Subject: Night tapping robot for our rubber blocks

Hello,

I run the engineering workshop of a rubber estate. Tapping is done by hand between midnight and dawn, and we can't find enough tappers. We want a self-driving tracked robot with a jointed arm that carries a powered tapping knife. We would build 20 a year for our own blocks and repair them ourselves, every arm joint included.

At each tree it reopens the old cut: half round a trunk of about 170 mm, falling 30 degrees from a height of 0.8 m. The latex must run along the cut and not over its edge. Bark thickness varies, so we need to set the depth anywhere from 6 to 12 mm. It must then follow the bark within 0.5 mm, because a knife that touches the wood harms the tree.

The terrace paths allow 0.8 m of width. With the arm folded, the height limit is 1.3 m. The ground is soft, with banks of 20 degrees and surface roots of 25 mm, which the running gear should take up. We need 80 mm under the belly when it stands, and 3.5 km/h between trees. Our trailer hoist lifts 190 kg.

One charge should last six hours. Our chargers and spares are 48 V. The battery must come out without disturbing the arm. Dew, drizzle and latex get everywhere, so please design for IP54.

We also want to hang other heads on the arm, up to 5 kg. They have the ISO 9409-1-50-4-M6 pattern, so the arm must end in that flange. A stop button on the machine and a radio stop must each halt tracks, arm and knife.

Parts and outside work should stay under 28,000 dollars a robot, with no more than 10,000 dollars in all for patterns and moulds.

Regards,
Workshop manager

The designer's answer:

## What the trees and banks ask

I plan with 170 kg. The first budget was 150 kg, but adding up the pieces comes nearer 170.

- **Bank:** 170 × 9.81 × sin 20° = 570 N. Rolling drag of a tenth of the force on the ground adds 157 N.
- **Stand:** the trunk's axis is 580 mm left of the arm. That leaves 580 − 85 − 360 = 135 mm between bark and chassis.
- **Cut:** half the girth is 267 mm, so the knife drops 154 mm along it.
- **Depth:** bark is uneven and the chassis stands on springs, so the depth must be taken from the bark itself.

## Choices that shape the machine

| Question | Chosen | Alternative | Why it loses |
|---|---|---|---|
| Carrying the knife round the trunk | six-axis arm | five axes | They can place and aim a spindle, but can't also turn the tool about it, which keeps wrist torque down |
| Source of the arm | own joints in two sizes | bought arm | The workshop couldn't rebuild its joints from drawings |
| Cutting | small rotary blade | pulled hook knife | A pull taken as 40 N, against 12 N at the rotary blade's edge, rocks the sprung chassis more; 0.37 m from J5's axis, it also adds 15 N m to what the tool's weight asks there |
| Depth | sprung knife slide with a nose on the bark | arm position alone | Chassis movement would go straight into the cut |
| Running gear | sprung trailing arms | wheels fixed to the side plates | A 25 mm root would lift the whole side |

## Tracks that give over roots

Each track is 150 mm wide. On firm ground three pairs of road wheels a side bear, over a length of 360 mm, and the front pair stands 16 mm higher. The pressure is then 1,668 N / (2 × 0.15 × 0.36 m²) = 15.4 kPa.

Four trailing arms a side hang between two 10 mm aluminium plates. Each has a coil-over unit with 15 mm of bump travel. The wheels on the 186 mm arms rise 37 to 38 mm. The front pair, on 140 mm arms, rises 31 mm. The folded arm's tool hangs over the front, so the two front springs of a side are fitted with 10 mm × 130 N/mm = 1,300 N, and the rear ones with 520 N.

Nine pegs on each sprocket drive the track's inner lugs. The gearmotor sits inside the hull. The sprocket shaft, its bearings and their housing come out from outside as one cartridge, and the gearmotor can then leave through the nose hatch.

## A low battery and a stiff seat for the arm

The 48 V, 40 Ah pack is the heaviest bought item at 19 kg, so it lies between the tracks. It slides out through the nose on a tray 300 mm wide, in a 310 mm opening. The arm stays in place.

The hull is welded steel: 3 mm bent sheets between 5 mm sides. A frame of 30 × 30 × 4 mm aluminium tube stands on it. The arm's foot is bolted to a 12 mm plate, which six M8 bolts hold to the frame's top rails.

## Six joints from two modules

Links of 408 and 376 mm and a wrist offset of 102.5 mm give 886.5 mm of reach. With the trunk's axis at 580 mm, about 300 mm is left for turning wrist and tool.

Three large joints (120 mm) and three small ones (78 mm) share one layout: frameless motor, 101:1 strain wave reducer with a crossed roller bearing, brake, two encoders and a drive board. At rated torque and full speed a large joint gives 87 × 2.62 = 228 W from a 400 W motor.

| Axis | Needed | Rated / peak |
|---|---|---|
| Each track | 727 N × 0.09 m / 2 = 33 N m | 52 / 150 |
| J2, arm level, 5 kg head on the flange | links about 60 + 5 × 9.81 × 1.0 m = about 110 N m, estimate to be tested | 87 / 200 |
| J5, 4 kg tool level, its centre taken 0.2 m out | 4 × 9.81 × 0.294 = 11.5 N m | 10 / 35 |
| Knife feed | 19 N | 100 / 200 |
| Knife | 12 N × 0.005 m = 0.06 N m | 0.2 / 0.65 |

J1 and J3 use the J2 module, and J4 and J6 that of J5. J4's lever to the tool can reach 0.31 m, which asks 12 N m before the last joint's own weight. The brakes hold 2.4 × 101 = 242 N m and 0.5 × 101 = 50 N m. The upper arm tube is 92 mm across and 2.5 mm thick at its bored seats. There, J2's peak of 200 N m gives 13 MPa.

During the cut the tool turns about the spindle, which should keep J4 and J5 under 10 N m. That is an estimate to be tested.

## A knife that rides on the bark

One flat blade cuts a 10 mm circle at 3,000 rpm. It flares 17° toward its tip. With the spindle 5° up, the lower ledge slopes 12° inward and holds the latex.

The actuator pushes the slide through a spring of 0.82 N/mm. Pressed 15 mm when fitted, it gives 12 N, and 19 N after its 8 mm of float. A sprung nose covers the blade by 4 mm until the bark pushes it back against two nuts. These set the depth from 5 to 15 mm.

## Making twenty a year

| Pieces | Material | Process and what it asks |
|---|---|---|
| Side plates, swing arms, tool plates | aluminium 6061-T6 | laser cut, flat; pin and axle holes reamed |
| Wheels, rollers | aluminium 6061-T6 | turned; wheel windows milled with cutter radii |
| Axles, pins | steel C45 | turned, zinc plated |
| Sprocket and motor shafts | 42CrMo4 | turned |
| Hull | steel S235 | laser cut, bent, welded |
| Frame | aluminium 6061-T6 | sawn tube, welded |
| Panels, deck, battery tray | aluminium 5052-H32 | laser cut; tray bent |
| Joint housings, elbow | aluminium A356 | sand cast, seats machined |
| Link tubes and their ends | aluminium 6061-T6 | turned, bonded, dowelled |
| Joint caps, camera brackets | PA12 | printed, no mould |
| Knife | stainless 420 | cut, hardened, ground |
| Gaskets; seam bands | foam; EPDM | laser cut; sawn from tube |

One pattern for each size serves 60 housings a year. The tooling limit rules out die casting and moulded caps. Reducers, motors, brakes, encoders, bearings, coil-over units, gearmotors, lidar, cameras and electrical units are bought. The track is moulded to order, so its mould counts against the tooling limit too.

## Wires and stopping

Two power wires and a CAN pair run from joint to joint through hollow shafts. The tool's harness runs outside the arm in loops, held by a clip and a tie. Button and radio receiver each have two channels to a safety relay. It brakes tracks and arm, and half a second later drops two contactors in series, which cut tracks, arm and knife. The knife would make 25 more turns in that time, so an instant contact of the relay cuts the tool's 24 V at once. The contact takes 6 A; the tool draws 3.5 + 0.6 + 0.1 = 4.2 A, and its controller is set to draw no more than 6 A. The knife's run-down has to be timed.

## Building and servicing

Weld the hull, bolt on the track units, and add gearmotors and sprocket cartridges. Frame, electrics and deck follow. The arm goes on from the foot outward, with the wrist's three joints as one group, then the tool, battery and panels. A joint's cap comes off with three screws.

## Check against the brief

| Target | Verdict |
|---|---|
| Width 0.8 m | met: 720 mm over the axle ends |
| Height 1.3 m folded | met: about 1,146 mm over the harness at the elbow |
| 190 kg | to be weighed: about 170 kg before the stronger joints, which may add 20 kg at most |
| 80 mm clearance standing | met: 100 mm |
| 25 mm roots | missed in part: every road wheel has at least 31 mm of travel, but 25 mm at the third pair takes 2,640 N × 65 / 165 = 1,040 N, and a side weighs 834 N, so the hull lifts too. The coil-overs need softer springs, with rate and preload worked out from the wheel loads; the chassis then rocks more, and whether 8 mm of float still absorbs that has to be tested |
| 3.5 km/h | met: 2 rev/s × 0.565 m = 4.1 km/h |
| 20° bank; soft ground | drive torque met straight uphill: 33 N m of the rated 52; steering, grip, sinking and tipping to be tested |
| Six hours | to be tested: 1,920 Wh allows 320 W on average |
| 48 V; flange; battery access | the pack is 48 V but full at 54.8 V, so the end voltage of the estate's chargers has to be asked; flange met: four M6 on a 50 mm circle, pilot 31.5 mm; access met: the 300 mm tray passes the 310 mm opening |
| Own repair of every joint | motor, reducer and board unscrew; stator, rotor, wave generator and the motor's front bearing are glued, so a way to part them has to be worked out |
| Self-driving at night | not shown: lidar, cameras and computer are in the model, the software has yet to be written and tried |
| Depth 6 to 12 mm | met: 5 to 15 mm |
| Half-round cut; latex stays in it | to be tested on trees |
| Within 0.5 mm of the bark | to be tested: 2° of lean changes the depth by 0.2 mm at one rim of the cut and 0.5 mm at the other. Only the lowest 2 mm of the knife's circle takes fresh bark, and over these the spindle's tilt changes the depth by 2 × sin 5° = 0.2 mm |
| 5 kg on the flange | missed as a continuous load: J2 at full stretch, and J4 and J5 with a long head level, pass their ratings; peak torque and brakes hold it. All six joints share two modules, so both need reducers and motors rated above these loads; the added weight, which J2 must carry too, and the housing patterns have to be worked out |
| IP54 | not shown: knife motor, feed actuator, both cameras and lamp have no protection class yet and need sealed types or covers; then a spray and dust test |
| Both stops | provided: the knife's supply is cut at once, tracks and arm brake first; to be tested, with the knife's run-down |
| Cost and tooling | not costed: parts and outside work must be priced against 28,000 dollars, three casting patterns and the track's mould against 10,000; laser-cut plates, sand castings, printed caps and shared joints serve them |

Weak spots that stay open:

- The suspension has no lock, so arm movements rock the chassis, and the float must absorb that. If it can't, a lock must be added.
- The spindle's tilt leaves the cut's upper rim 10 × sin 5° = 0.9 mm shallower than its lower one. Tree trials must show that the upper rim takes no fresh bark.
- The joints have software stops only. They need hard stops, to protect the wires inside.
- The outer harness restricts the arm to planned tapping moves. Cable runs for other heads have to be worked out.

The model below doesn't yet have the softer springs, the stronger joints and their hard stops, or the sealed types or covers that IP54 needs. I won't release it without them.

design.py (build123d, millimetres) builds the pieces and their assembly, and ends with product, the parts list, where each made piece names the folder of its shop programs. Its other words: bodies: what moves as one, the first standing still; joins: how the copies of a body hold; joints: a tree, each at 0 in the pose drawn; stops: copies that meet at the end of a range; loops: pins that close a linkage; couples: gears, screws, belts and cables; springs: their two ends; cables: drawn only; order: each copy with the way it comes from, and how far; show: about six seconds of the product at work; yearly: how many are made in a year; spec: the ratings, loads, sizes and flows of such a product; drives: what moves each axis; tools: tool points with their payload. Part 1 of 5:

FILE: design.py
"""Tracked rubber tapping robot: sprung track chassis, equipment body, six-axis arm and powered knife."""

from collections import defaultdict
from functools import cache
from itertools import accumulate
from math import acos, asin, atan2, cos, degrees, dist, radians, sin, tan
from types import SimpleNamespace as Sizes

from build123d import *


# ---------------------------------------------------------------- sizes: fastenings
PITCH = {3: 0.5, 4: 0.7, 5: 0.8, 6: 1.0, 6.35: 1.27, 8: 1.25, 10: 1.5, 12: 1.75, 16: 1.5}
CLEAR = {3: 3.4, 4: 4.5, 5: 5.5, 6: 6.6, 6.35: 7, 8: 9, 10: 11, 12: 13}
CAP_HEAD = {3: 5.5, 4: 7, 5: 8.5, 6: 10, 8: 13}  # ISO 4762
BUTTON_HEAD = {3: 5.7, 4: 7.6, 5: 9.5, 6: 10.5, 8: 14}  # ISO 7380
HEX_HEAD = {4: 2.8, 8: 5.3}  # ISO 4017, height
SINK = 2.24  # ISO 10642 head over thread diameter
NUT = {4: (7, 3.2, 5), 5: (8, 4.7, 6.2), 8: (13, 6.8, 9.2), 10: (16, 8.4, 11.4)}  # ISO 10511: flats, hexagon, overall
SLIP, BOND, PRESS = 0.02, 0.06, 0.012  # play of a slip fit and of a bonded seat; interference of a bearing or key
BEARING_PLAY = 0.025  # of a G7 seat round the outer ring of a thin bearing
TUBE_PLAY = 0.4  # of a plug in a raw tube's bore
DOWEL_SLOT = 1  # a dowel that only clocks a piece has this much way in its slot, toward the pilot or dowel that centres it
EDGE_BREAK = 0.3  # cut edges of sheet are broken by this much: large pieces by a chamfer mill, small ones by tumbling; they are drawn square
WASHER = Sizes(thick=1.2, gap=1)  # the rubber washers of switches and glands are drawn free
FOAM = Sizes(thick=3, gap=2, wide=14, ring=7)  # gaskets are drawn free; rings round their screws keep the gap

# ---------------------------------------------------------------- sizes: track unit
# Places are (x, z); widths count from the middle plane of the track.
TRACK_Y, TRACK_W, CARCASS, TREAD, CORD = 280, 150, 12, 8, 4
LUG = Sizes(root=40, tip=24, high=18, start=21, end=49.5)  # two rows, which take the drive and run between the wheels
ARM_IN, ARM_T, PLATE_IN, PLATE_T, WHEEL_IN, WHEEL_W = 22.2, 8, 32, 10, 51, 19
ROAD_D, IDLER_D, ROLLER_D, ROLLER_DISH, WHEEL_PHASE = 100, 130, 76, 2, -86
SPOKE = Sizes(count=5, hub=36, rim=3.5, stem=6, branch=3.5, spread=42, fork=0.34, corner=2.2)  # corners rounded for the cutter
WHEEL_BEARING, WHEEL_LIP = (12, 28, 12), 3  # 3001 double row
CIRCLIP = Sizes(groove=29.4, width=1.3, thick=1.2, bore=24)  # DIN 472, 28
AXLE = Sizes(d=12, body=18, journal=65.5, end=80, thread=10, centre=4, spacer=20, washer=(10.2, 16, 2))
PIVOT = Sizes(d=20, head=28, bush=23, long=11.5, flange=30, collar=1.5, screw=12)
LONG_ARM = Sizes(length=186, shock=65, window=(22, 40), holes=((49, 10), (86, 9)), slot=(96, 152))
SHORT_ARM = Sizes(length=140, shock=57, window=(22, 40), holes=(), slot=(74, 112))
ARM_ENDS = (21, 15)  # radius at the pivot and at the wheel
# pivot, arm, its angle below level, and the coil-over unit's angle from +x
STATIONS = [((-155, 180), LONG_ARM, 36.25, 127), ((25, 180), LONG_ARM, 36.25, 127),
            ((205, 180), LONG_ARM, 36.25, 122), ((322, 176), SHORT_ARM, 40, 123)]
SHOCK = Sizes(length=120, droop=2, bump=15, sleeve=22, eye=26, seats=(16, 104), coil=27.5, wire=6.5, turns=8.5, free=92, front_free=98)
FRONT_STATIONS = STATIONS[2:]  # they carry most of the weight, so their springs have more preload
# A coil-over pin's spigots stop short of their plates' outer faces by the height of a sunk head
SHOCK_PIN = Sizes(d=18, spigot=12, head=5, thread=17, washer=(8.4, 24, 2))
ROLLERS = [(-345, 252), (-108, 262), (109, 262), (307, 124)]
IDLER, IDLER_SLIDE = (376, 224), 10
STUBS = [(-299, 204), STATIONS[2][0]]
STUB = Sizes(flange=54, thick=9, neck=24, circle=40, screws=6)
TENSIONER = Sizes(x=290, thick=16, high=60, screws=46, bolt=100)
PLATE_TOP, PLATE_LOBE = 257, 16
# Between front roller and idler the edge stands back from the track's lugs by more than a step or a root presses them in.
PLATE_EDGE = [(400, PLATE_TOP), (400, 210), (340, 166), (318, 116), (311, 110), (298, 111), (289, 122), (297, 172), (257, 194),
              (229, 159), (194, 156), (167, 199), (77, 196), (47, 158), (15, 156), (-10, 193), (-111, 190), (-133, 160), (-162, 155),
              (-192, 182), (-245, 181), (-263, 160), (-319, 190), (-331, 210), (-356, 240), (-345, PLATE_TOP)]
PLATE_WINDOWS = [[(-266, 205), (-187, 205), (-167, 237), (-233, 237)], [(-107, 202), (-48, 204), (-66, 230)],
                 [(-25, 220), (36, 220), (48, 238), (-3, 238)], [(125, 219), (185, 219), (198, 237), (148, 237)],
                 [(238, 224), (281, 213), (281, 241), (241, 241)]]
SEAM = Sizes(x0=283, x1=360, apart=30, wide=0.5, deep=0.3)  # the two seams of the idler's slide in the outer plates are engraved
SPROCKET = Sizes(at=(-428, 142), d=172, wide=38, pins=9, circle=146, phase=13, peg=16, reach=45,
                 flange=100, thick=8, boss=36, bolts=6, bolt_circle=50)
CHEEK = Sizes(thick=2, root=112, bore=76, foot=28, tip=11)
DRIVE = Sizes(shaft=20, journal=25, bearing=(25, 47, 12), span=48, seal=(35, 47, 7), long=57, barrel=58, spigot=54, flange=84, thick=8,
              circle=70, screws=4, inside=114, keys=(-60, 78), key=(6, 40), key_depth=3.5, gearbox=110)
WEAR_RING = Sizes(bore=30, start=49, long=11, grip=0.04)  # the shaft seal's lip runs on it
# The cap shuts the hub's keyway with an O-ring, which lies in a recess of the hub round the cap's spigot
SHAFT_CAP = Sizes(d=38, thick=4, ring=(28, 2), recess=1.5, spigot=(26.6, 1.3), washer=(8.2, 14, 1))

# ---------------------------------------------------------------- sizes: hull and body
HULL_Y, HULL_WALL, HULL_SHEET, HULL_TOP, FLOOR_Z, RIM_T = 193, 5, 3, 322, 103, 8
TUBE, TUBE_WALL, PANEL, FRAME_X, FRAME_TOP, RAIL_ACCESS = 30, 4, 2, 352, 530, 19  # frame
BELLY_LINE = [(-498, 180), (-498, 129), (-470.5, 101.5), (FRAME_X, 101.5)]
STERN_LINE = [(-498, 180), (-498, 204), (-414, 273.5), (-353.5, 273.5), (-353.5, HULL_TOP)]
HATCH = Sizes(window=(310, 188), z=209)  # the battery slides out through it, and a gearmotor once its shaft is drawn from outside
POSTS_X = (-337, -110, 140, 337)
POST_Y, RAIL_Z, LOW_BEAM_Z, DECK_Z = HULL_Y - TUBE / 2, FRAME_TOP - TUBE / 2, HULL_TOP + TUBE / 2, FRAME_TOP + PANEL
BODY_X, BODY_Y = FRAME_X + FOAM.gap + PANEL, HULL_Y + FOAM.gap + PANEL
PANEL_Z, BEAM_TOP_Y, BEAM_SIDE_YS, DECK_SCREW_X, RIM_BOLT_X = (HULL_TOP + FRAME_TOP) / 2, 70, (-140, 0, 140), 240, 290
SIDE_SCREWS = [(x, PANEL_Z) for x in POSTS_X[::3]] + [(x, z) for x in POSTS_X for z in (LOW_BEAM_Z, RAIL_Z)]
END_SCREWS = [(y, z) for y in BEAM_SIDE_YS for z in (LOW_BEAM_Z, RAIL_Z)]
ARM_PLATE = Sizes(x0=-116, x1=156, thick=12, bolts=(-80, 15, 110))
SHELF = Sizes(long=696, wide=316, thick=5, window=(130, 110), window_x=15)
SHELF_Z = HULL_TOP + TUBE + SHELF.thick
BATTERY = Sizes(size=(340, 220, 170), straps=(-110, 110), strap=30, thick=2, foot=132, screw=122, plug=(30, 40, 22), plug_z=125)
# The battery's tray slides in the grooves of two runners, above the hatch's sill; two thumb screws just inside the hatch clamp it
RUNNER = Sizes(x=75, long=500, y=134, wide=38, lip=15, groove=3.5, high=24, studs=220, stud_y=161, lock=235, lock_y=142)
TRAY = Sizes(x0=-225, x1=335, half=150, thick=3, front=62, grip=(110, 28), z=FLOOR_Z + RUNNER.lip)
THUMB = Sizes(head=20, collar=10, high=11.5, knurl=4, long=16)  # DIN 464, M5
LIDAR = Sizes(x=POSTS_X[-1], d=109, base=25, window=41, top=17, pedestal=6, pins=88.9)
DOWEL = (4, 8)  # locates the lidar and clocks the ends of the arm's tubes
# The lidar's second pin only clocks it: its two lands face across the line between the pins. Its wider shank is shut in between deck and lidar
DIAMOND = Sizes(shank=5, long=6, head=4, land=1, flank=30)
STOP_AT = (-296, -95)
DECK_UNITS = {"Radio": ((-206, -140), (74, 50, 20)), "Stop receiver": ((-200, -85), (90, 50, 30))}
STERN_SLOPE = degrees(atan2(STERN_LINE[2][1] - STERN_LINE[1][1], STERN_LINE[2][0] - STERN_LINE[1][0]))
# The isolator stands on the stern's slope and the charging socket on its top; z points out of the sheet's outer face.
STERN_FITTINGS = {name: Pos(STERN_LINE[2][0], y, STERN_LINE[2][1]) * Rot(0, -slope, 0) * Pos(along, 0, HULL_SHEET / 2)
                  for name, slope, along, y in (("Isolator", STERN_SLOPE, -42, -50), ("Charging socket", 0, 20, -150))}
GLANDS = {"tool": (245, 30), "lidar": (176, -110), "radio": (-276, -126), "receiver": (-306, -146)}  # one for each cable
# name: place on the shelf, and size
UNITS = {"Arm controller": [((-215, -65), (200, 170, 100))], "Computer": [((-225, 95), (160, 100, 55))],
         "Track driver": [((15, -110), (140, 80, 40)), ((15, 110), (140, 80, 40))],
         "Main fuse": [((165, -72), (60, 30, 30))], "Contactor": [((170, -122), (60, 55, 60)), ((280, -122), (60, 55, 60))],
         "Terminal block": [((220, -25), (150, 50, 30))], "Brake chopper": [((275, -72), (70, 30, 60))], "Safety relay": [((220, 25), (110, 36, 70))],
         "Converter 24 V": [((170, 95), (70, 90, 35))], "Converter 12 V": [((285, 95), (70, 90, 35))]}
UNIT_EAR, EAR_T = 7, 2

# ---------------------------------------------------------------- sizes: arm
ARM_X, SHOULDER_Z, UPPER_ARM, FOREARM, ELBOW_OFFSET, FLANGE_OUT = -8, 122, 408, 376, 121.5, 94
POSE = {"J1": 36, "J2": 4, "J3": -149, "J4": -131, "J5": -11, "J6": -4}  # from the arm stretched upright
JOINT_RANGE, RATIO, SEAM_GAP, RIM_SLANT, CAP_SLANT, CAP_WALL, SCREW_SUNK = 175, 101, 1, 15, 11, 2.5, 0.3
CAP_GAP, CAP_FOAM = 1.1, 1.5
WAVE = Sizes(room=1.3, high=1.6)  # a wave washer preloads the motor's bearings through the rear one, whose outer ring slides
SEAL_GRIP = 0.25  # by which an output seal is larger than its H8 seat, ISO 6194
# A joint module: z runs to its output and x to its side port, from where the two axes cross.
# The reducers have the flanges of the hollow hat type: size 25 is 110 across with 12 holes on 102, size 14 is 70 across with 8 holes on 64.
LARGE = Sizes(name="Large", d=120, wall=5, out=68, side=72.5, port=116, rim=-48, top=-78, edge=7, blend=4,
              socket=104, throat=100, spigot=12, band=10.5, seam_screw=4, seam_long=12, seam_at=5.5, screws=8,
              # the inside, from the reducer to the cap
              ring=(26, 35), reducer=(41, 56), reducer_circle=102, reducer_long=30, output=92, output_circle=77, flex=61,
              reducer_screws=12, output_screws=16, output_start=11.25, input_pilot=90, output_pilot=68,
              web=6, output_long=12, case=88, pillar_circle=82, stator=(76, 46, 0, 29), case_end=-4.5, plate=5.5,
              seal=(112, 6), wave=(31, 36.5, 0.4), preload=55,
              bearing=(25, 37, 7), lip=1.5, shaft_bore=18, shaft_end=24, flats=22.4, rotor_seat=30, bush=(17, 19, 8),
              brake=(70, 16, 3), pillar=22, code=56, code_track=24.3, tube=(17, 14), board=88, board_hole=20,
              lead=(34.5, 4.2), lead_slot=6, wire=3.3, plug=(5.5, 7), plug_hole=2.4, twins_at=36.5, motor_at=39,
              rated=87, peak=200, speed=150)
SMALL = Sizes(name="Small", d=78, wall=4, out=53, side=49.5, port=75, rim=-33, top=-56, edge=5, blend=3,
              socket=66, throat=62, spigot=9, band=8, seam_screw=3, seam_long=10, seam_at=4, screws=8,
              # the inside, from the reducer to the cap
              ring=(20, 27), reducer=(32, 44), reducer_circle=64, reducer_long=25, output=54, output_circle=44, flex=36,
              reducer_screws=8, output_screws=8, output_start=0, input_pilot=48, output_pilot=38,
              web=4, output_long=10, case=58, pillar_circle=52, stator=(46, 27, 4, 23), case_end=-0.5, plate=3.5,
              seal=(72, 4), wave=(21, 25.5, 0.3), preload=35,
              bearing=(17, 26, 5), lip=1, shaft_bore=11, shaft_end=16.4, flats=15.2, rotor_seat=21, bush=(10, 12, 6),
              brake=(44, 11, 2), pillar=18, code=30, code_track=11.24, tube=(10, 8), board=59, board_hole=12,
              lead=(20.2, 2.5), lead_slot=4, wire=2.2, plug=(4, 6), plug_hole=1.5, twins_at=22, motor_at=25,
              rated=10, peak=35, speed=180)
PILLAR_ANGLES, TOP_PILLAR, BOARD_T, CAP_SEAT = (60, 180, 300), 18, 1.6, 3
PILOT, PILOT_PLAY = 3, 0.3  # depth of the reducer's two centring recesses, and the room at their floors
# An encoder's disc has two tracks of fine poles, read across 0.4 of air by a chip 0.9 high; its hub has a lip and a set screw
CODE = Sizes(gap=1.3, thick=2, hub=5, wall=4, lip=1, screw_angle=160)
# Sockets on the cap's side of a board, and the angles at which they stand and at which two leads pass the board's edge
SOCKET = Sizes(high=8, bus=(4.5, 5), motor=(5.5, 12, 6), brake=(4.5, 6, 6), twin_angles=(100, 120, 140), motor_angle=240, brake_angle=320)
MOTOR_LEAD_ANGLE, BRAKE_LEAD_ANGLE, PAIR_D, WRIST_FUSE = 278, 350, 2, (7, 18)
for m in (LARGE, SMALL):
    m.bore, m.face = m.d - 2 * m.wall, m.out - SEAM_GAP
    m.front_bearing = m.reducer[0] - m.lip - m.bearing[2]
    m.plate_back = m.case_end - m.plate
    m.rear_bearing = m.plate_back + m.lip + WAVE.room
    m.seal_seat = m.face - 0.5 - m.seal[1]
    m.pillar_foot = m.plate_back - m.brake[2]
    m.board_front = m.pillar_foot - m.pillar
    m.board_back = m.board_front - BOARD_T
    m.shaft_back = m.board_front + CODE.gap + CODE.thick
    m.tube_end = m.board_back - CODE.gap - CODE.thick - CODE.hub
    m.tube_seat, m.flange_foot = m.tube[0] + 1, m.face - PILOT + PILOT_PLAY
    m.cap_foot = m.board_back - TOP_PILLAR
FOOT = Sizes(d=172, thick=13, circle=150, bolts=4, pilot=50, pilot_hole=51, bore=88, dowel=(6, 16), dowel_hole=8, high=SHOULDER_Z - LARGE.out)
# A rectangular connector of size 3A, with a flange of 40 x 28 and two M3 screws 30 apart. The arm's cable rises through its plate at the radius drop.
CONNECTOR = Sizes(angle=25, z=28.5, flange=(28, 40, 3), screws=30, body=(26, 24), tail=(20, 9), drop=98, cable=10,
                  flat=54, land=(30, 52), window=22, thread=7.5)  # its gasket lies on a flat that is milled in the foot's neck
UPPER_TUBE = Sizes(d=92, wall=3, seat=87, collar=14, spigot=30, bore=78, dowel_side=1)
FORE_TUBE = Sizes(d=SMALL.port, wall=3, seat=70, collar=2, spigot=25, bore=54, dowel_side=-1, start=72, tie=175, tie_angle=-35)
HARNESS = Sizes(d=10, clip_at=290, clip_angle=60, clip_out=58)  # its clip stands behind the upper arm
ELBOW = Sizes(seam=LARGE.out - ELBOW_OFFSET, pivot=(62, -42.5), sections=7)
UPPER_TUBE.long = UPPER_ARM - 2 * (LARGE.side + UPPER_TUBE.collar)
FORE_TUBE.long = FOREARM - SMALL.side - FORE_TUBE.start - 2 * FORE_TUBE.collar
ISO_FLANGE = Sizes(circle=50, screw=6, thread=10.5, pilot=31.5, pilot_depth=6, dowel=6, wall=16)  # ISO 9409-1-50-4-M6
CAMERA = Sizes(size=(25, 25, 90), seat=-78, z=-77, pad=6, lip=3, fin=(-16, -8), back=-86, lenses=(-32, -17, 4, 33))
USB_PLUG = Sizes(body=(14, 9, 20), tail=(6, 8), nose=(8.3, 2.5, 6.5))

# ---------------------------------------------------------------- sizes: tool (x along the beam, y toward the tree, z up)
BEAM = Sizes(side=60, wall=2, x0=8, x1=228, plug=30, dowel_hole=5, screws=(7, 23), slots=19, first=46, pitch=8.5, slot=(4.5, 26))
HEAD = Sizes(thick=28, wide=90, low=-38, screw_y=26, pocket=(76, 34, 22), box_y=37.5, box_z=(-28, 20))
TOP_PLATE = Sizes(x0=186, x1=352, y0=-45, y1=45, thick=10, windows=((298, 340, -32, 32), (195, 230, -36, -12), (195, 230, 12, 36)))
LOW_PLATE = Sizes(x0=205, x1=322, thick=8, window=(258, 312, -34, 16))
KNIFE_BOX = Sizes(at=(288, -5, -4), size=(64, 70, 62), flange=(86, 8))
GUIDE = Sizes(x=280, rail=15, holes=60, high=24, block=(47, 40), cap=10, screws=(38, 30))  # HGW15 ball guide
SLIDE = Sizes(x0=244, x1=312, y0=-24, y1=62, thick=8, travel=(-8, 12), edge_screws=(259, 298))
SLIDE.z = BEAM.side / 2 + TOP_PLATE.thick + GUIDE.high
KNIFE_MOTOR = Sizes(x=274, z=138, y=25, gearbox=(60, 38), can=(44, 66), circle=48, shaft=8, long=27, boss=18, seams=(26, 13.5))
UPRIGHT_T, MOTOR_FEET, ACTUATOR_FEET = 8, (254, 296), (278, 312)
ACTUATOR = Sizes(x=345, z=-79, d=36, long=96, encoder=(30, 16), rod=8, tip=35, circle=26)
# The rod pushes the slide through a spring, so that the depth limiter follows the bark with 12 to 19 N
FLOAT = Sizes(travel=8, flange=(13, 2), guide=9, stem=7, washer=(4.3, 12, 1), wire=1, outer=12, coils=8, free=40)
CHUCK = Sizes(d=16, y0=36, y1=88, seat=18, play=0.3, set_screw=9)
# One flat blade cuts a circle of 10 and takes 1.5 to 2 off the old cut's lip. Its edge widens from the neck to the tip, so that the ledge slopes in toward the wood
# and keeps the latex. Its face lies behind the axis for rake, and its end is dished. Its screws stand out of line, so that it doesn't fit turned over
KNIFE = Sizes(d=10, neck=7, flare=5, edge=15, thick=2, long=36, shank=4, back=1.5, behind=0.75, bevel=35, dish=5, holes=((-0.6, 5), (0.6, 12)))
SHOE_BLOCK = Sizes(size=(46, 26, 26), y=49, screws=9, arm_z=16)
# The hood is a sleeve close round the chuck, on the motor's screws; its hole for the set screw's key also drains it
HOOD = Sizes(d=22, bore=18, y1=82, flange=(58, 6), step=(26.6, 2), pilot=3, lip=(14, 2), key_hole=4.5)
# The depth limiter is a sprung nose on the hood, which covers the knife until the bark pushes it back against two nuts. These set the depth from 5 to 15.
# Its land then rides on the bark 5 from the knife. Chips fall outside it, and those that enter leave by its windows
LIMITER = Sizes(d=26, play=0.1, y0=62, cover=4, depth=6, land=20, hole=11, wall=1.5, collar=(52, 2.5), windows=6, window=8, window_at=9, stud=22, bolt=40)
LIMITER_SPRING = Sizes(wire=1.1, outer=29.2, coils=4, free=56)  # 3.5 N at rest, 6 N at the deepest cut
# Camera and lamp look at the cut from the wrist's side, which is above it at work
LENS = Sizes(aim=36, around=10, away=58, apart=17, wall=2.5, x0=232, foot=(18, 4.5), post=(12, 22), screws=17, screw_y=51)
BARREL = (14, 24)


# ---------------------------------------------------------------- sketches and features
def section(*corners):
    """Half section for a revolve about Z, from corners (diameter, z) or (diameter, z, chamfer)."""
    spots, points = [Vector(c[0] / 2, c[1]) for c in corners], []
    for k, corner in enumerate(corners):
        here, neighbours = spots[k], (spots[k - 1], spots[(k + 1) % len(spots)])
        points += [here + (other - here).normalized() * corner[2] for other in neighbours] if len(corner) > 2 else [here]
    with BuildSketch(Plane.XZ) as half:
        Polygon(*points, align=None)
    return half.sketch


def ring_section(bore, outside, z0, z1, edge=0.3):
    return section((bore, z0, edge), (outside, z0, edge), (outside, z1, edge), (bore, z1, edge))


def strip_section(line, thick):
    """A bent strip of sheet about its middle line, with an inside radius of one thickness."""
    with BuildSketch() as strip:
        with BuildLine():
            FilletPolyline(*line, radius=1.5 * thick)
        trace(line_width=thick)
    return strip.sketch


def link_outline(big, small, length):
    """Two circles of those radii, that far apart, and their common tangents."""
    flank = degrees(acos((big - small) / length))
    with BuildSketch() as outline:
        with BuildLine():
            root = CenterArc((0, 0), big, flank, 360 - 2 * flank)
            tip = CenterArc((length, 0), small, -flank, 2 * flank)
            Line(root @ 1, tip @ 0)
            Line(tip @ 1, root @ 0)
        make_face()
    return outline.sketch


def tube_section(side, wall):
    with BuildSketch() as square:
        Rectangle(side, side)
        Rectangle(side - 2 * wall, side - 2 * wall, mode=Mode.SUBTRACT)
    return square.sketch


@cache
def cutter(*corners):
    with BuildPart() as tool:
        revolve(section(*corners), Axis.Z)
    return tool.part


def drilled(d, depth):
    """A flat-ended hole down from each location."""
    add(cutter((0, 1), (d, 1), (d, -depth), (0, -depth)), mode=Mode.SUBTRACT)


def tapped(d, depth):
    """A blind thread down from each location, over two more pitches of tap drill and its point."""
    core, end = round(d - PITCH[d], 1), -depth - 2 * PITCH[d]
    add(cutter((0, 1), (d, 1), (d, -depth), (core, -depth), (core, end), (0, end - 0.3 * core)), mode=Mode.SUBTRACT)


def reamed(d, depth):
    """A blind hole for a dowel, down from each location, with the drill's point."""
    add(cutter((0, 1), (d, 1), (d, -depth), (0, -depth - 0.3 * d)), mode=Mode.SUBTRACT)


def dowel_slot(d):
    """A slot along x whose flanks fit a dowel."""
    with BuildSketch() as slot:
        SlotOverall(d + DOWEL_SLOT, d + SLIP)
    return slot.sketch


def countersunk(d, depth, sunk=0, bore=None):
    """A hole for an ISO 10642 screw, whose head lies sunk below each location; bore is given where it also takes a spigot."""
    head, hole = SINK * d, bore or CLEAR[d]
    add(cutter((0, 1), (head + 2 * sunk + 2, 1), (hole, (hole - head) / 2 - sunk), (hole, -depth), (0, -depth)), mode=Mode.SUBTRACT)


def counterbored(d, seat, depth):
    """A hole for an ISO 4762 screw, whose head bears at seat below each location."""
    pocket = CAP_HEAD[d] + 1
    add(cutter((0, 1), (pocket, 1), (pocket, -seat), (CLEAR[d], -seat), (CLEAR[d], -depth), (0, -depth)), mode=Mode.SUBTRACT)


def polar(radius, angle, centre=(0, 0)):
    return centre[0] + radius * cos(radians(angle)), centre[1] + radius * sin(radians(angle))


def bolt_circle(d, count, z=0, start=0):
    return [Pos(*polar(d / 2, start + 360 * k / count), z) for k in range(count)]


def facing(point, way):
    """A place at that point whose z points that way."""
    return Plane(origin=point, z_dir=way).location


def seam_screws(m, diameter):
    """The radial screws of a seam, on that diameter; the seam's z points into the port."""
    return [Rot(0, 0, 180 / m.screws * (2 * k + 1)) * Pos(diameter / 2, 0, m.seam_at) * Rot(0, 90, 0) for k in range(m.screws)]


def output_screws(m, z):
    return bolt_circle(m.output_circle, m.output_screws, z, m.output_start)


def port_seam(m):
    return Pos(m.side, 0, 0) * Rot(0, -90, 0)


def pillars(m, z):
    return [Pos(*polar(m.pillar_circle / 2, a), z) for a in PILLAR_ANGLES]


def slanted(z, angle):
    """A plane of the cap, which leans away from the side port."""
    return Plane(Pos(0, 0, z) * Rot(0, angle, 0))


UP, DOWN, AHEAD, ASTERN, LEFT, RIGHT = (0, 0, 1), (0, 0, -1), (1, 0, 0), (-1, 0, 0), (0, 1, 0), (0, -1, 0)
FLIP = Rot(180, 0, 0)
FROM_ZERO = (Align.CENTER, Align.CENTER, Align.MIN)
TO_ZERO = (Align.CENTER, Align.CENTER, Align.MAX)


# ---------------------------------------------------------------- standard parts
def key_socket(flats, z):
    with BuildSketch(Plane.XY.offset(z)) as socket:
        RegularPolygon(flats / 2, 6, major_radius=False)
    return socket.sketch


@cache
def make_cap_screw(d, length):
    with BuildPart() as screw:
        revolve(section((0, -length), (d, -length, d / 10), (d, 0), (CAP_HEAD[d], 0), (CAP_HEAD[d], d, d / 10), (0, d)), Axis.Z)
        extrude(key_socket(0.8 * d, d), -d / 2, mode=Mode.SUBTRACT)
    return screw.part


@cache
def make_button_screw(d, length):
    head, high = BUTTON_HEAD[d], 0.55 * d
    with BuildPart() as screw:
        with BuildSketch(Plane.XZ):
            with BuildLine():
                Polyline((0.4 * d, high), (0, high), (0, -length), (0.4 * d, -length), (d / 2, d / 10 - length), (d / 2, 0), (head / 2, 0), (head / 2, 0.08 * d))
                RadiusArc((head / 2, 0.08 * d), (0.4 * d, high), -1.1 * d)
            make_face()
        revolve(axis=Axis.Z)
        extrude(key_socket(0.6 * d, high), -0.35 * d, mode=Mode.SUBTRACT)
    return screw.part


@cache
def make_sunk_screw(d, length):
    with BuildPart() as screw:
        revolve(section((0, -length), (d, -length, d / 10), (d, (1 - SINK) * d / 2), (SINK * d, 0), (0, 0)), Axis.Z)
        extrude(key_socket(0.65 * d, 0), -0.4 * d, mode=Mode.SUBTRACT)
    return screw.part


@cache
def make_set_screw(d, length):
    with BuildPart() as screw:
        revolve(section((0, -length), (d, -length, d / 8), (d, 0), (0, 0)), Axis.Z)
        extrude(key_socket(d / 2, 0), -d / 2, mode=Mode.SUBTRACT)
    return screw.part


@cache
def make_hex_bolt(d, length):
    with BuildPart() as bolt:
        revolve(section((0, -length), (d, -length, 0.6), (d, 0), (0, 0)), Axis.Z)
        extrude(key_socket(NUT[d][0], 0), HEX_HEAD[d])
    return bolt.part


@cache
def make_lock_nut(d):
    flats, hexagon, high = NUT[d]
    with BuildPart() as nut:
        extrude(key_socket(flats, 0), hexagon)
        revolve(section((0, hexagon), (flats - 1, hexagon), (flats - 1, high, 1), (0, high)), Axis.Z)
        Hole(d / 2)
    return nut.part


@cache
def make_thin_nut(d):
    with BuildPart() as nut:
        extrude(key_socket(NUT[d][0], 0), d / 2)
        Hole(d / 2)
    return nut.part


@cache
def make_ring(bore, outside, width, edge=0.3):
    with BuildPart() as ring:
        revolve(ring_section(bore, outside, 0, width, edge), Axis.Z)
    return ring.part


@cache
def make_o_ring(bore, cord):
    with BuildPart() as ring:
        Torus((bore + cord) / 2, cord / 2)
    return ring.part


@cache
def make_wave_washer(bore, outside, thick):
    """Three waves; it is drawn a little higher than its room."""
    rise = WAVE.high - thick
    with BuildPart() as wave:
        for k in range(9):
            with BuildSketch(Rot(0, 0, 15 * k) * Plane.XZ.location), Locations((bore / 2, rise * sin(radians(22.5 * k)) ** 2)):
                Rectangle((outside - bore) / 2, thick, align=Align.MIN)
        loft(ruled=True)
    with BuildPart() as washer:
        with PolarLocations(0, 3):
            add(wave.part)
    return washer.part


def race_split(bearing):
    return round(bearing[0] + 0.32 * (bearing[1] - bearing[0]), 1)


def make_inner_ring(bearing):
    return make_ring(bearing[0], race_split(bearing), bearing[2])


def make_outer_ring(bearing):
    return make_ring(race_split(bearing) + 0.2, bearing[1], bearing[2])


@cache
def make_dowel(d, length):
    with BuildPart() as dowel:
        revolve(section((0, 0), (d, 0, d / 10), (d, length, d / 10), (0, length)), Axis.Z)
    return dowel.part


@cache
def make_diamond_pin():
    """A round shank, and a head that is relieved to two lands along x."""
    p, d, shank = DIAMOND, DOWEL[0] - SLIP, DIAMOND.shank + PRESS
    side = [(d / 2, p.land / 2), (0, p.land / 2 + d / 2 * tan(radians(p.flank))), (-d / 2, p.land / 2)]
    with BuildPart() as pin:
        revolve(section((0, -p.long), (shank, -p.long, 0.5), (shank, 0), (d, 0), (d, p.head, 0.5), (0, p.head)), Axis.Z)
        with BuildSketch():
            Circle(d)
            Polygon(*side, *[(-x, -y) for x, y in side], align=None, mode=Mode.SUBTRACT)
        extrude(amount=p.head, mode=Mode.SUBTRACT)
    return pin.part


@cache
def make_pillar(length, stud):
    """Hexagon spacer M3, male to female."""
    with BuildPart() as pillar:
        extrude(key_socket(5.5, 0), length)
        revolve(section((0, -stud), (3, -stud, 0.3), (3, 0), (0, 0)), Axis.Z)
        with Locations((0, 0, length)):
            drilled(3, 12)
    return pillar.part


@cache
def make_gland():
    with BuildPart() as gland:
        extrude(key_socket(19, WASHER.gap), 3.5)
        revolve(section((10, -8), (16, -8), (16, 5.5), (21.2, 5.5), (21.2, 25, 3), (10, 25)), Axis.Z)
        Hole(5.2)  # its rubber insert closes on the cable; it is drawn open
    return gland.part


@cache
def make_gland_nut():
    with BuildPart() as nut:
        extrude(key_socket(22, 0), 5)
        Hole(8)
    return nut.part


@cache
def make_thumb_screw():
    t = THUMB
    with BuildPart() as screw:
        revolve(section((0, -t.long), (5, -t.long, 0.5), (5, 0), (t.collar, 0), (t.collar, t.high - t.knurl), (t.head, t.high - t.knurl, 0.4),
                        (t.head, t.high, 0.4), (0, t.high)), Axis.Z)
    return screw.part


@cache
def make_twin_socket(plug):
    """One board terminal for two round plugs, of the wire that arrives and of the wire that goes on."""
    d, pitch = plug
    with BuildPart() as socket:
        with BuildSketch():
            SlotCenterToCenter(pitch, d + 0.4)
        extrude(amount=3)
        with GridLocations(pitch, 0, 2, 1):
            Cylinder(d / 2, SOCKET.high, align=FROM_ZERO)
    return socket.part


@cache
def make_socket(size):
    """A keyed board socket with its plug in it."""
    with BuildPart() as socket:
        Box(*size, align=FROM_ZERO)
        chamfer(socket.edges().filter_by(Axis.Z).group_by(Axis.X)[-1], 1)
    return socket.part


# ---------------------------------------------------------------- track unit
def wheel_centre(station):
    pivot, arm, angle, _ = station
    return polar(arm.length, 180 + angle, pivot)


def shock_eyes(station):
    pivot, arm, angle, lean = station
    lower = polar(arm.shock, 180 + angle, pivot)
    return lower, polar(SHOCK.length, lean, lower)


def swing_for(station, squeeze):
    """The angle by which an arm rises while its coil-over unit shortens by squeeze."""
    arm, span = station[1].shock, dist(station[0], shock_eyes(station)[1])
    opening = lambda length: degrees(acos((arm ** 2 + span ** 2 - length ** 2) / (2 * arm * span)))
    return opening(SHOCK.length) - opening(SHOCK.length - squeeze)


# The wheels that the track wraps, anticlockwise: centre and radius.
WRAP = [(SPROCKET.at, SPROCKET.d / 2), *[(wheel_centre(STATIONS[k]), ROAD_D / 2) for k in (0, 2, 3)], (ROLLERS[3], ROLLER_D / 2),
        (IDLER, IDLER_D / 2), *[(ROLLERS[k], ROLLER_D / 2) for k in (2, 1, 0)]]


def wrap_angles():
    """For each wheel, the outward directions at which the track meets and leaves it."""
    leaves = [degrees(atan2(b[1] - a[1], b[0] - a[0]) - asin((rb - ra) / dist(a, b))) - 90
              for (a, ra), (b, rb) in zip(WRAP, WRAP[1:] + WRAP[:1])]
    return [(leaves[k - 1], leaves[k - 1] + (leaves[k] - leaves[k - 1]) % 360) for k in range(len(WRAP))]


def track_line(outward):
    """The track's inner face, moved outward."""
    with BuildLine() as loop:
        arcs = [CenterArc(centre, r + outward, meets, leaves - meets) for (centre, r), (meets, leaves) in zip(WRAP, wrap_angles())]
        for arc, following in zip(arcs, arcs[1:] + arcs[:1]):
            Line(arc @ 1, following @ 0)
    return loop.wire()


def track_places(phase):
    """A place on the cord line for each pitch, with y pointing out; phase 0 lies between two pegs of the sprocket."""
    angles, runs = wrap_angles(), []
    for k, ((centre, r), (meets, leaves)) in enumerate(zip(WRAP, angles)):
        onward, onward_r = WRAP[(k + 1) % len(WRAP)]
        runs += [(radians(leaves - meets) * (r + CORD), centre, r + CORD, meets, True),
                 (dist(polar(r, leaves, centre), polar(onward_r, leaves, onward)), centre, r + CORD, leaves, False)]
    starts, tooth, cord = [0, *accumulate(run[0] for run in runs)], 360 / SPROCKET.pins, SPROCKET.d / 2 + CORD
    count = round(starts[-1] / (radians(tooth) * cord))
    first = radians((SPROCKET.phase + tooth / 2 - angles[0][0]) % tooth + tooth) * cord
    places = []
    for k in range(count):
        along = (first + (k + phase) * starts[-1] / count) % starts[-1]
        start, (_, centre, r, angle, curved) = [pair for pair in zip(starts, runs) if pair[0] <= along][-1]
        angle += degrees((along - start) / r) * curved
        places.append(Pos(*polar((along - start) * (not curved), angle + 90, polar(r, angle, centre))) * Rot(0, 0, angle - 90))
    return places


@cache
def make_track():
    ground, crown, shoulder = CARCASS - CORD + TREAD, 2, 48
    with BuildPart() as track:
        with BuildSketch():
            make_face(track_line(CARCASS).edges())
            make_face(track_line(0).edges(), mode=Mode.SUBTRACT)
        extrude(amount=TRACK_W / 2, both=True)
        for phase, start, wide in ((0, -TRACK_W / 2, shoulder), (0.5, -shoulder / 2, shoulder), (0, TRACK_W / 2 - shoulder, shoulder)):
            with BuildSketch(Plane.XY.offset(start)):
                with Locations(*track_places(phase)):
                    Polygon((-17, crown), (17, crown), (10, ground), (-10, ground), align=None)
            extrude(amount=wide)
        with BuildSketch(Plane.XY.offset(-LUG.end), Plane.XY.offset(LUG.start)):
            with Locations(*track_places(0)):
                Polygon((-LUG.tip / 2, -CORD - LUG.high), (LUG.tip / 2, -CORD - LUG.high), (LUG.root / 2, 2 - CORD), (-LUG.root / 2, 2 - CORD), align=None)
        extrude(amount=LUG.end - LUG.start)
    return track.part


PIVOTS = [station[0] for station in STATIONS]
SHOCK_TOPS = [shock_eyes(station)[1] for station in STATIONS]
TENSIONER_SCREWS = [(TENSIONER.x, IDLER[1] + k * TENSIONER.screws / 2) for k in (-1, 1)]
PLATE_SEAMS = [[(x, IDLER[1] + k * SEAM.apart / 2) for x in (SEAM.x0, SEAM.x1)] for k in (-1, 1)]


def plate_outline():
    with BuildSketch() as outline:
        Polygon(*PLATE_EDGE[::-1], align=None)
        fillet(outline.vertices(), 4)
        with Locations(*ROLLERS[:3]):
            Circle(PLATE_LOBE)
        for window in PLATE_WINDOWS:
            add(rounded(window, 2), mode=Mode.SUBTRACT)
        with Locations(IDLER):
            SlotCenterToCenter(2 * IDLER_SLIDE, AXLE.d + 0.3, mode=Mode.SUBTRACT)
        with Locations(*ROLLERS):
            Circle(AXLE.d / 2, mode=Mode.SUBTRACT)
        with Locations(*TENSIONER_SCREWS):
            Circle(CLEAR[5] / 2, mode=Mode.SUBTRACT)
    return outline.sketch


def rounded(corners, radius):
    with BuildSketch() as shape:
        Polygon(*corners, align=None)
        fillet(shape.vertices(), radius)
    return shape.sketch


def outer_plate(face):
    with BuildPart() as plate:
        extrude(plate_outline(), PLATE_T)
        for d, bore, spots in ((PIVOT.screw, None, PIVOTS + STUBS[:1]), (8, SHOCK_PIN.spigot, SHOCK_TOPS)):
            with Locations(*[Pos(*spot) * face for spot in spots]):
                countersunk(d, PLATE_T, bore=bore)
        with Locations(*[Pos((x0 + x1) / 2, z) * face for (x0, z), (x1, _) in PLATE_SEAMS]):
            Box(SEAM.x1 - SEAM.x0, SEAM.wide, SEAM.deep, align=TO_ZERO, mode=Mode.SUBTRACT)
    return plate.part


@cache
def make_right_plate():
    return outer_plate(Pos(0, 0, PLATE_T))


@cache
def make_left_plate():
    return outer_plate(FLIP)


@cache
def make_inner_plate():
    with BuildPart() as plate:
        extrude(plate_outline(), PLATE_T)
        with Locations(*PIVOTS, STUBS[0]):
            Hole(PIVOT.d / 2)
        with Locations(*SHOCK_TOPS):
            Hole(SHOCK_PIN.spigot / 2)
    return plate.part


def swing_arm(arm):
    with BuildPart() as plate:
        with BuildSketch():
            add(link_outline(*ARM_ENDS, arm.length))
            add(rounded([(arm.window[0], -9), (arm.window[1], -8), (arm.window[1], 8), (arm.window[0], 9)], 2), mode=Mode.SUBTRACT)
            add(rounded([(arm.slot[0], -4.5), (arm.slot[1], -3.2), (arm.slot[1], 3.2), (arm.slot[0], 4.5)], 2), mode=Mode.SUBTRACT)
        extrude(amount=ARM_T)
        for along, d in ((0, PIVOT.bush), (arm.length, AXLE.d), *arm.holes):
            with Locations((along, 0)):
                Hole(d / 2)
        with Locations((arm.shock, 0, ARM_T)):
            countersunk(8, ARM_T, bore=SHOCK_PIN.spigot)
    return plate.part


@cache
def make_long_arm():
    return swing_arm(LONG_ARM)


@cache
def make_short_arm():
    return swing_arm(SHORT_ARM)


def wheel_bore(top):
    """Lip, bearing seat and circlip groove of a wheel, from its outer face at top down to its inner face."""
    seat, clip = WHEEL_BEARING[1] - PRESS, WHEEL_LIP + WHEEL_BEARING[2]
    return ((seat, top, 0.5), (seat, clip + CIRCLIP.width), (CIRCLIP.groove, clip + CIRCLIP.width), (CIRCLIP.groove, clip),
            (seat, clip), (seat, WHEEL_LIP), (WHEEL_BEARING[1] - 4, WHEEL_LIP), (WHEEL_BEARING[1] - 4, 0))


def spoked_wheel(d):
    fork, stem = (SPOKE.fork * d, SPOKE.stem / 2), SPOKE.stem / 2
    crotch = (fork[0] - stem / tan(radians(SPOKE.spread)) + SPOKE.branch / sin(radians(SPOKE.spread)), 0)
    half = [(0, stem), fork, polar(d / 3, SPOKE.spread, fork), polar(d / 3, SPOKE.spread, crotch)]
    with BuildPart() as wheel:
        revolve(section((d, 0, 0.8), (d, WHEEL_W, 0.8), *wheel_bore(WHEEL_W)), Axis.Z)
        with BuildSketch() as windows:
            Circle(d / 2 - SPOKE.rim)
            Circle(SPOKE.hub / 2, mode=Mode.SUBTRACT)
            with PolarLocations(0, SPOKE.count):
                Polygon(*[(x, -y) for x, y in half], crotch, *half[::-1], align=None, mode=Mode.SUBTRACT)
            fillet(windows.vertices(), SPOKE.corner)
        extrude(amount=WHEEL_W, mode=Mode.SUBTRACT)
    return wheel.part


@cache
def make_road_wheel():
    return spoked_wheel(ROAD_D)


@cache
def make_idler_wheel():
    return spoked_wheel(IDLER_D)


@cache
def make_roller():
    rim = WHEEL_W + ROLLER_DISH
    with BuildPart() as roller:
        revolve(section((ROLLER_D, 0, 0.8), (ROLLER_D, rim, 0.8), (ROLLER_D - 8, rim), (ROLLER_D - 12, WHEEL_W), *wheel_bore(WHEEL_W)), Axis.Z)
    return roller.part


@cache
def make_circlip():
    with BuildPart() as clip:
        with BuildSketch():
            Circle(CIRCLIP.groove / 2)
            Circle(CIRCLIP.bore / 2, mode=Mode.SUBTRACT)
            Rectangle(CIRCLIP.groove, 6, align=(Align.MIN, Align.CENTER), mode=Mode.SUBTRACT)
        extrude(amount=CIRCLIP.thick)
    return clip.part


def axle(middle):
    end = [(AXLE.body, middle, 0.5), (AXLE.d - SLIP, middle), (AXLE.d - SLIP, AXLE.journal, 0.5),
           (AXLE.thread, AXLE.journal), (AXLE.thread, AXLE.end, 1), (AXLE.centre, AXLE.end), (0, AXLE.end - AXLE.centre / 2)]
    with BuildPart() as shaft:
        revolve(section(*[(c[0], -c[1], *c[2:]) for c in end[::-1]], *end), Axis.Z)
    return shaft.part


@cache
def make_wheel_axle():
    return axle(ARM_IN)


@cache
def make_roller_axle():
    return axle(PLATE_IN)


def spacer(start):
    long, bore = WHEEL_IN + WHEEL_LIP - start, AXLE.d + 0.1
    with BuildPart() as sleeve:
        revolve(section((bore, 0), (AXLE.spacer, 0), (AXLE.spacer, long - 3), (16.5, long - 1.25), (16.5, long), (bore, long)), Axis.Z)
    return sleeve.part


@cache
def make_wheel_spacer():
    return spacer(ARM_IN + ARM_T)


@cache
def make_roller_spacer():
    return spacer(PLATE_IN + PLATE_T)


PIVOT_LONG, PIVOT_THREAD = 2 * PLATE_IN + PLATE_T, 24
STUB_NECK = TRACK_Y - PLATE_IN - PLATE_T - HULL_Y - HULL_WALL


@cache
def make_pivot_pin():
    d = PIVOT.d - 2 * SLIP
    with BuildPart() as pin:
        revolve(section((0, -4), (PIVOT.head, -4, 0.5), (PIVOT.head, 0), (d, 0), (d, PIVOT_LONG, 1), (0, PIVOT_LONG)), Axis.Z)
        with Locations((0, 0, PIVOT_LONG)):
            tapped(PIVOT.screw, PIVOT_THREAD)
    return pin.part


@cache
def make_stub_axle():
    d, back = PIVOT.d - 2 * SLIP, -STUB_NECK
    with BuildPart() as stub:
        revolve(section((0, back), (STUB.flange, back, 0.5), (STUB.flange, back + STUB.thick, 0.5), (STUB.neck, back + STUB.thick, 2),
                        (STUB.neck, 0, 0.5), (d, 0), (d, PIVOT_LONG, 1), (0, PIVOT_LONG)), Axis.Z)
        with Locations((0, 0, PIVOT_LONG)):
            tapped(PIVOT.screw, PIVOT_THREAD)
        with Locations(*[place * FLIP for place in bolt_circle(STUB.circle, STUB.screws, back)]):
            drilled(6, STUB.thick)
    return stub.part


@cache
def make_pivot_bush():
    top = ARM_T + PIVOT.collar
    with BuildPart() as bush:
        revolve(section((PIVOT.d, top - PIVOT.long), (PIVOT.bush, top - PIVOT.long, 0.4), (PIVOT.bush, ARM_T), (PIVOT.flange, ARM_T),
                        (PIVOT.flange, top), (PIVOT.d, top)), Axis.Z)
    return bush.part


def shock_pin(half, plate):
    """Its shoulders bear on the two plates, and its spigots carry the load in their reamed holes."""
    d, spigot, tip = SHOCK_PIN.d - 2 * SLIP, SHOCK_PIN.spigot - SLIP, half + plate - SHOCK_PIN.head
    end = [(d, half, 0.3), (spigot, half), (spigot, tip, 0.4), (0, tip)]
    with BuildPart() as pin:
        revolve(section(*[(c[0], -c[1], *c[2:]) for c in end[::-1]], *end), Axis.Z)
        with Locations(Pos(0, 0, tip), FLIP * Pos(0, 0, tip)):
            tapped(8, SHOCK_PIN.thread)
    return pin.part


@cache
def make_lower_pin():
    return shock_pin(ARM_IN, ARM_T)


@cache
def make_upper_pin():
    return shock_pin(PLATE_IN, PLATE_T)


PISTON = (66, 71)


@cache
def make_damper_rod():
    seat = SHOCK.seats[0]
    with BuildPart() as rod:
        revolve(section((0, 0), (14, 0), (14, seat - 4), (34, seat - 4), (34, seat), (8, seat), (8, PISTON[0]),
                        (13.9, PISTON[0]), (13.9, PISTON[1]), (0, PISTON[1])), Axis.Z)
        Cylinder(SHOCK.eye / 2, 16, rotation=(90, 0, 0))
        Cylinder(SHOCK.sleeve / 2, 2 * ARM_IN - 0.4, rotation=(90, 0, 0))
        Cylinder(SHOCK_PIN.d / 2, 2 * ARM_IN, rotation=(90, 0, 0), mode=Mode.SUBTRACT)
    return rod.part


@cache
def make_damper_body():
    seat, low, high = SHOCK.seats[1], PISTON[0] - SHOCK.droop, PISTON[1] + SHOCK.bump
    with BuildPart() as body:
        revolve(section((8.1, 50), (19, 50, 1), (19, seat), (34, seat), (34, seat + 4), (14, seat + 4), (14, SHOCK.length), (0, SHOCK.length),
                        (0, high), (14, high), (14, low), (8.1, low)), Axis.Z)
        with Locations((0, 0, SHOCK.length)):
            Cylinder(SHOCK.eye / 2, 16, rotation=(90, 0, 0))
            Cylinder(SHOCK.sleeve / 2, 2 * PLATE_IN - 0.4, rotation=(90, 0, 0))
            Cylinder(SHOCK_PIN.d / 2, 2 * PLATE_IN, rotation=(90, 0, 0), mode=Mode.SUBTRACT)
    return body.part


@cache
def make_coil_spring():
    fitted = SHOCK.seats[1] - SHOCK.seats[0]
    with BuildPart() as spring:
        with BuildLine():
            coil = Helix((fitted - 1) / SHOCK.turns, fitted - 1, SHOCK.coil / 2, center=(0, 0, 0.5))
        with BuildSketch(Plane(coil @ 0, z_dir=coil % 0)):
            Circle(SHOCK.wire / 2)
        sweep(is_frenet=True)
        Box(2 * SHOCK.coil, 2 * SHOCK.coil, fitted, align=FROM_ZERO, mode=Mode.INTERSECT)
    return spring.part


@cache
def make_tension_block():
    with BuildPart() as block:
        Box(TENSIONER.thick, TENSIONER.high, 2 * PLATE_IN)
        Cylinder(4, TENSIONER.thick, rotation=(0, 90, 0), mode=Mode.SUBTRACT)
        for end in (Pos(0, 0, PLATE_IN), FLIP * Pos(0, 0, PLATE_IN)):
            with Locations(end), GridLocations(0, TENSIONER.screws, 1, 2):
                tapped(5, 12)
    return block.part


# The track drive's z runs outward from the hull's outer face.
DRUM_Z, PEG_TIPS = TRACK_Y - HULL_Y - HULL_WALL, bolt_circle(SPROCKET.circle, SPROCKET.pins, SPROCKET.reach)
HUB_START, HUB_END = DRIVE.span + 0.2, DRUM_Z + SPROCKET.wide / 2 + SPROCKET.thick
KEYWAY_TOP = DRIVE.shaft / 2 + 2.8  # DIN 6885


@cache
def make_sprocket():
    half = SPROCKET.wide / 2
    with BuildPart() as drum:
        revolve(section((SPROCKET.d, -half, 1.5), (SPROCKET.d, half, 1.5), (SPROCKET.boss, half, 0.8), (SPROCKET.boss, 1),
                        (SPROCKET.circle - 26, 1), (SPROCKET.circle - 26, -half, 1)), Axis.Z)
        with PolarLocations(SPROCKET.circle / 2, SPROCKET.pins):
            Cylinder(SPROCKET.peg / 2, 2 * SPROCKET.reach)
        with Locations(*bolt_circle(SPROCKET.bolt_circle, SPROCKET.bolts)):
            Hole(3)
        with Locations(*[face * tip for face in (Pos(), FLIP) for tip in PEG_TIPS]):
            tapped(5, 10)
    return drum.part


@cache
def make_sprocket_cheek():
    """A star that ties the tips of the pegs together."""
    pitch, foot = SPROCKET.circle / 2, CHEEK.root / 2 - 4
    with BuildPart() as cheek:
        with BuildSketch():
            Circle(CHEEK.root / 2)
            with PolarLocations(0, SPROCKET.pins):
                Polygon((foot, -CHEEK.foot / 2), (pitch, -CHEEK.tip / 2), (pitch, CHEEK.tip / 2), (foot, CHEEK.foot / 2), align=None)
            with PolarLocations(pitch, SPROCKET.pins):
                Circle(CHEEK.tip / 2)
                Circle(CLEAR[5] / 2, mode=Mode.SUBTRACT)
            Circle(CHEEK.bore / 2, mode=Mode.SUBTRACT)
        extrude(amount=CHEEK.thick)
    return cheek.part


@cache
def make_sprocket_hub():
    """The wear ring is pressed on its nose, up to the boss."""
    nose, boss, seat = WEAR_RING.bore + WEAR_RING.grip, SPROCKET.boss - 2 * SLIP, HUB_END - SPROCKET.thick
    shoulder, recess, floor = WEAR_RING.start + WEAR_RING.long, SHAFT_CAP.ring[0] + 2 * SHAFT_CAP.ring[1], HUB_END - SHAFT_CAP.recess
    with BuildPart() as hub:
        revolve(section((DRIVE.shaft, HUB_START, 0.6), (nose, HUB_START, 0.6), (nose, shoulder), (boss, shoulder, 0.5), (boss, seat), (SPROCKET.flange, seat),
                        (SPROCKET.flange, HUB_END, 2), (recess, HUB_END, 0.2), (recess, floor), (DRIVE.shaft, floor, 0.5)), Axis.Z)
        Box(KEYWAY_TOP, DRIVE.key[0], HUB_END, align=(Align.MIN, Align.CENTER, Align.MIN), mode=Mode.SUBTRACT)
        with Locations(*bolt_circle(SPROCKET.bolt_circle, SPROCKET.bolts, HUB_END)):
            drilled(CLEAR[6], SPROCKET.thick)
    return hub.part

@cache
def make_wear_ring():
    """Hardened, and plunge ground without lead; its long chamfer leads the lip on."""
    bore, d, long = WEAR_RING.bore, DRIVE.seal[0], WEAR_RING.long
    with BuildPart() as ring:
        revolve(section((bore, 0, 0.3), (d - 1.6, 0), (d, 1.5), (d, long, 0.3), (bore, long, 0.5)), Axis.Z)
    return ring.part


def key_seat(z):
    return Pos(DRIVE.shaft / 2 - DRIVE.key_depth, 0, z) * Rot(0, 90, 0)


@cache
def make_sprocket_shaft():
    d, journal, end = DRIVE.shaft - SLIP, DRIVE.journal + PRESS, HUB_END - SHAFT_CAP.recess - 1
    with BuildPart() as shaft:
        revolve(section((0, 1 - DRIVE.inside), (d, 1 - DRIVE.inside, 1), (d, -6), (30, -6, 0.5), (30, 0), (journal, 0),
                        (journal, HUB_START, 0.5), (d, HUB_START), (d, end, 1), (0, end)), Axis.Z)
        with Locations((0, 0, end)):
            tapped(8, 20)
        with BuildSketch(*[key_seat(z) for z in DRIVE.keys]):
            SlotOverall(DRIVE.key[1] + 0.2, DRIVE.key[0] - PRESS)
        extrude(amount=DRIVE.key[0], mode=Mode.SUBTRACT)
    return shaft.part


@cache
def make_shaft_cap():
    c, (spigot, deep) = SHAFT_CAP, SHAFT_CAP.spigot
    with BuildPart() as end:
        revolve(section((CLEAR[8], -deep), (spigot, -deep, 0.3), (spigot, 0), (c.d, 0, 0.3), (c.d, c.thick, 1), (CLEAR[8], c.thick)), Axis.Z)
    return end.part


@cache
def make_key():
    with BuildPart() as key:
        with BuildSketch():
            SlotOverall(DRIVE.key[1], DRIVE.key[0])
        extrude(amount=DRIVE.key[0])
    return key.part


@cache
def make_bearing_housing():
    seat, shoulder, wide = DRIVE.bearing[1] - PRESS, DRIVE.bearing[1] - 5, DRIVE.bearing[2]
    with BuildPart() as housing:
        revolve(section((seat, -4, 0.5), (DRIVE.spigot, -4, 0.5), (DRIVE.spigot, 0), (DRIVE.flange, 0, 0.5), (DRIVE.flange, DRIVE.thick, 0.5),
                        (DRIVE.barrel, DRIVE.thick), (DRIVE.barrel, DRIVE.long, 1), (seat, DRIVE.long, 0.8), (seat, DRIVE.span - wide),
                        (shoulder, DRIVE.span - wide), (shoulder, wide), (seat, wide)), Axis.Z)
        with Locations(*bolt_circle(DRIVE.circle, DRIVE.screws, DRIVE.thick, 45)):
            drilled(CLEAR[6], DRIVE.thick)
    return housing.part


@cache
def make_shaft_seal():
    bore, outside, wide = DRIVE.seal
    with BuildPart() as lip:
        revolve(section((bore, 2), (bore + 3, 0), (outside, 0, 0.5), (outside, wide), (bore + 2, wide), (bore, wide - 1)), Axis.Z)
    return lip.part


MOTOR_RISE, MOTOR_END, CROWN_WHEEL = 50, 232, (66, 16)
GEARBOX_HOLES = [end * place for end in (Pos(), FLIP) for place in bolt_circle(DRIVE.circle, DRIVE.screws, DRIVE.gearbox / 2, 45)]


@cache
def make_gearmotor():
    with BuildPart() as case:
        with BuildSketch():
            add(rounded([(-42, -38), (50, -38), (50, 84), (-22, 84), (-42, 50)], 14))
        extrude(amount=DRIVE.gearbox / 2, both=True)
        with BuildSketch(Plane.YZ.offset(50)), Locations((MOTOR_RISE, 0)):
            RectangleRounded(80, 80, 10)
        extrude(amount=MOTOR_END - 90)
        with BuildSketch(Plane.YZ.offset(MOTOR_END - 40)), Locations((MOTOR_RISE, 0)):
            Circle(36)
        extrude(amount=40)
        Hole(17.55)
        Cylinder(CROWN_WHEEL[0] / 2 + 1, CROWN_WHEEL[1] + 0.1, mode=Mode.SUBTRACT)
        with Locations(*GEARBOX_HOLES):
            drilled(6, 14)
    return case.part


@cache
def make_gearmotor_output():
    with BuildPart() as output:
        Cylinder(17.5, DRIVE.gearbox - 2)
        Cylinder(CROWN_WHEEL[0] / 2, CROWN_WHEEL[1])
        Hole(DRIVE.shaft / 2)
        Box(KEYWAY_TOP, DRIVE.key[0], DRIVE.gearbox, align=(Align.MIN, Align.CENTER, Align.CENTER), mode=Mode.SUBTRACT)
    return output.part


# ---------------------------------------------------------------- hull, frame and body
STUB_SCREWS = [polar(STUB.circle / 2, 360 * k / STUB.screws, stub) for stub in STUBS for k in range(STUB.screws)]
NOSE_X, RIM_BOLTS_X = FRAME_X + HULL_WALL, (-RIM_BOLT_X, *ARM_PLATE.bolts, RIM_BOLT_X)
HATCH_LINE = [size + FOAM.wide for size in HATCH.window]
HATCH_SCREWS = [(i * HATCH_LINE[0] / 2, HATCH.z + k * HATCH_LINE[1] / 2) for i in (-1, 0, 1) for k in (-1, 0, 1) if i or k]
STRAP_SCREWS = [(x, side * BATTERY.screw) for x in BATTERY.straps for side in (-1, 1)]
RUNNER_STUDS = [(RUNNER.x + k * RUNNER.studs, side * RUNNER.stud_y) for k in (-1, 0, 1) for side in (-1, 1)]
TRAY_LOCKS = [(RUNNER.x + RUNNER.lock, side * RUNNER.lock_y) for side in (-1, 1)]
BATTERY_Z = TRAY.z + TRAY.thick
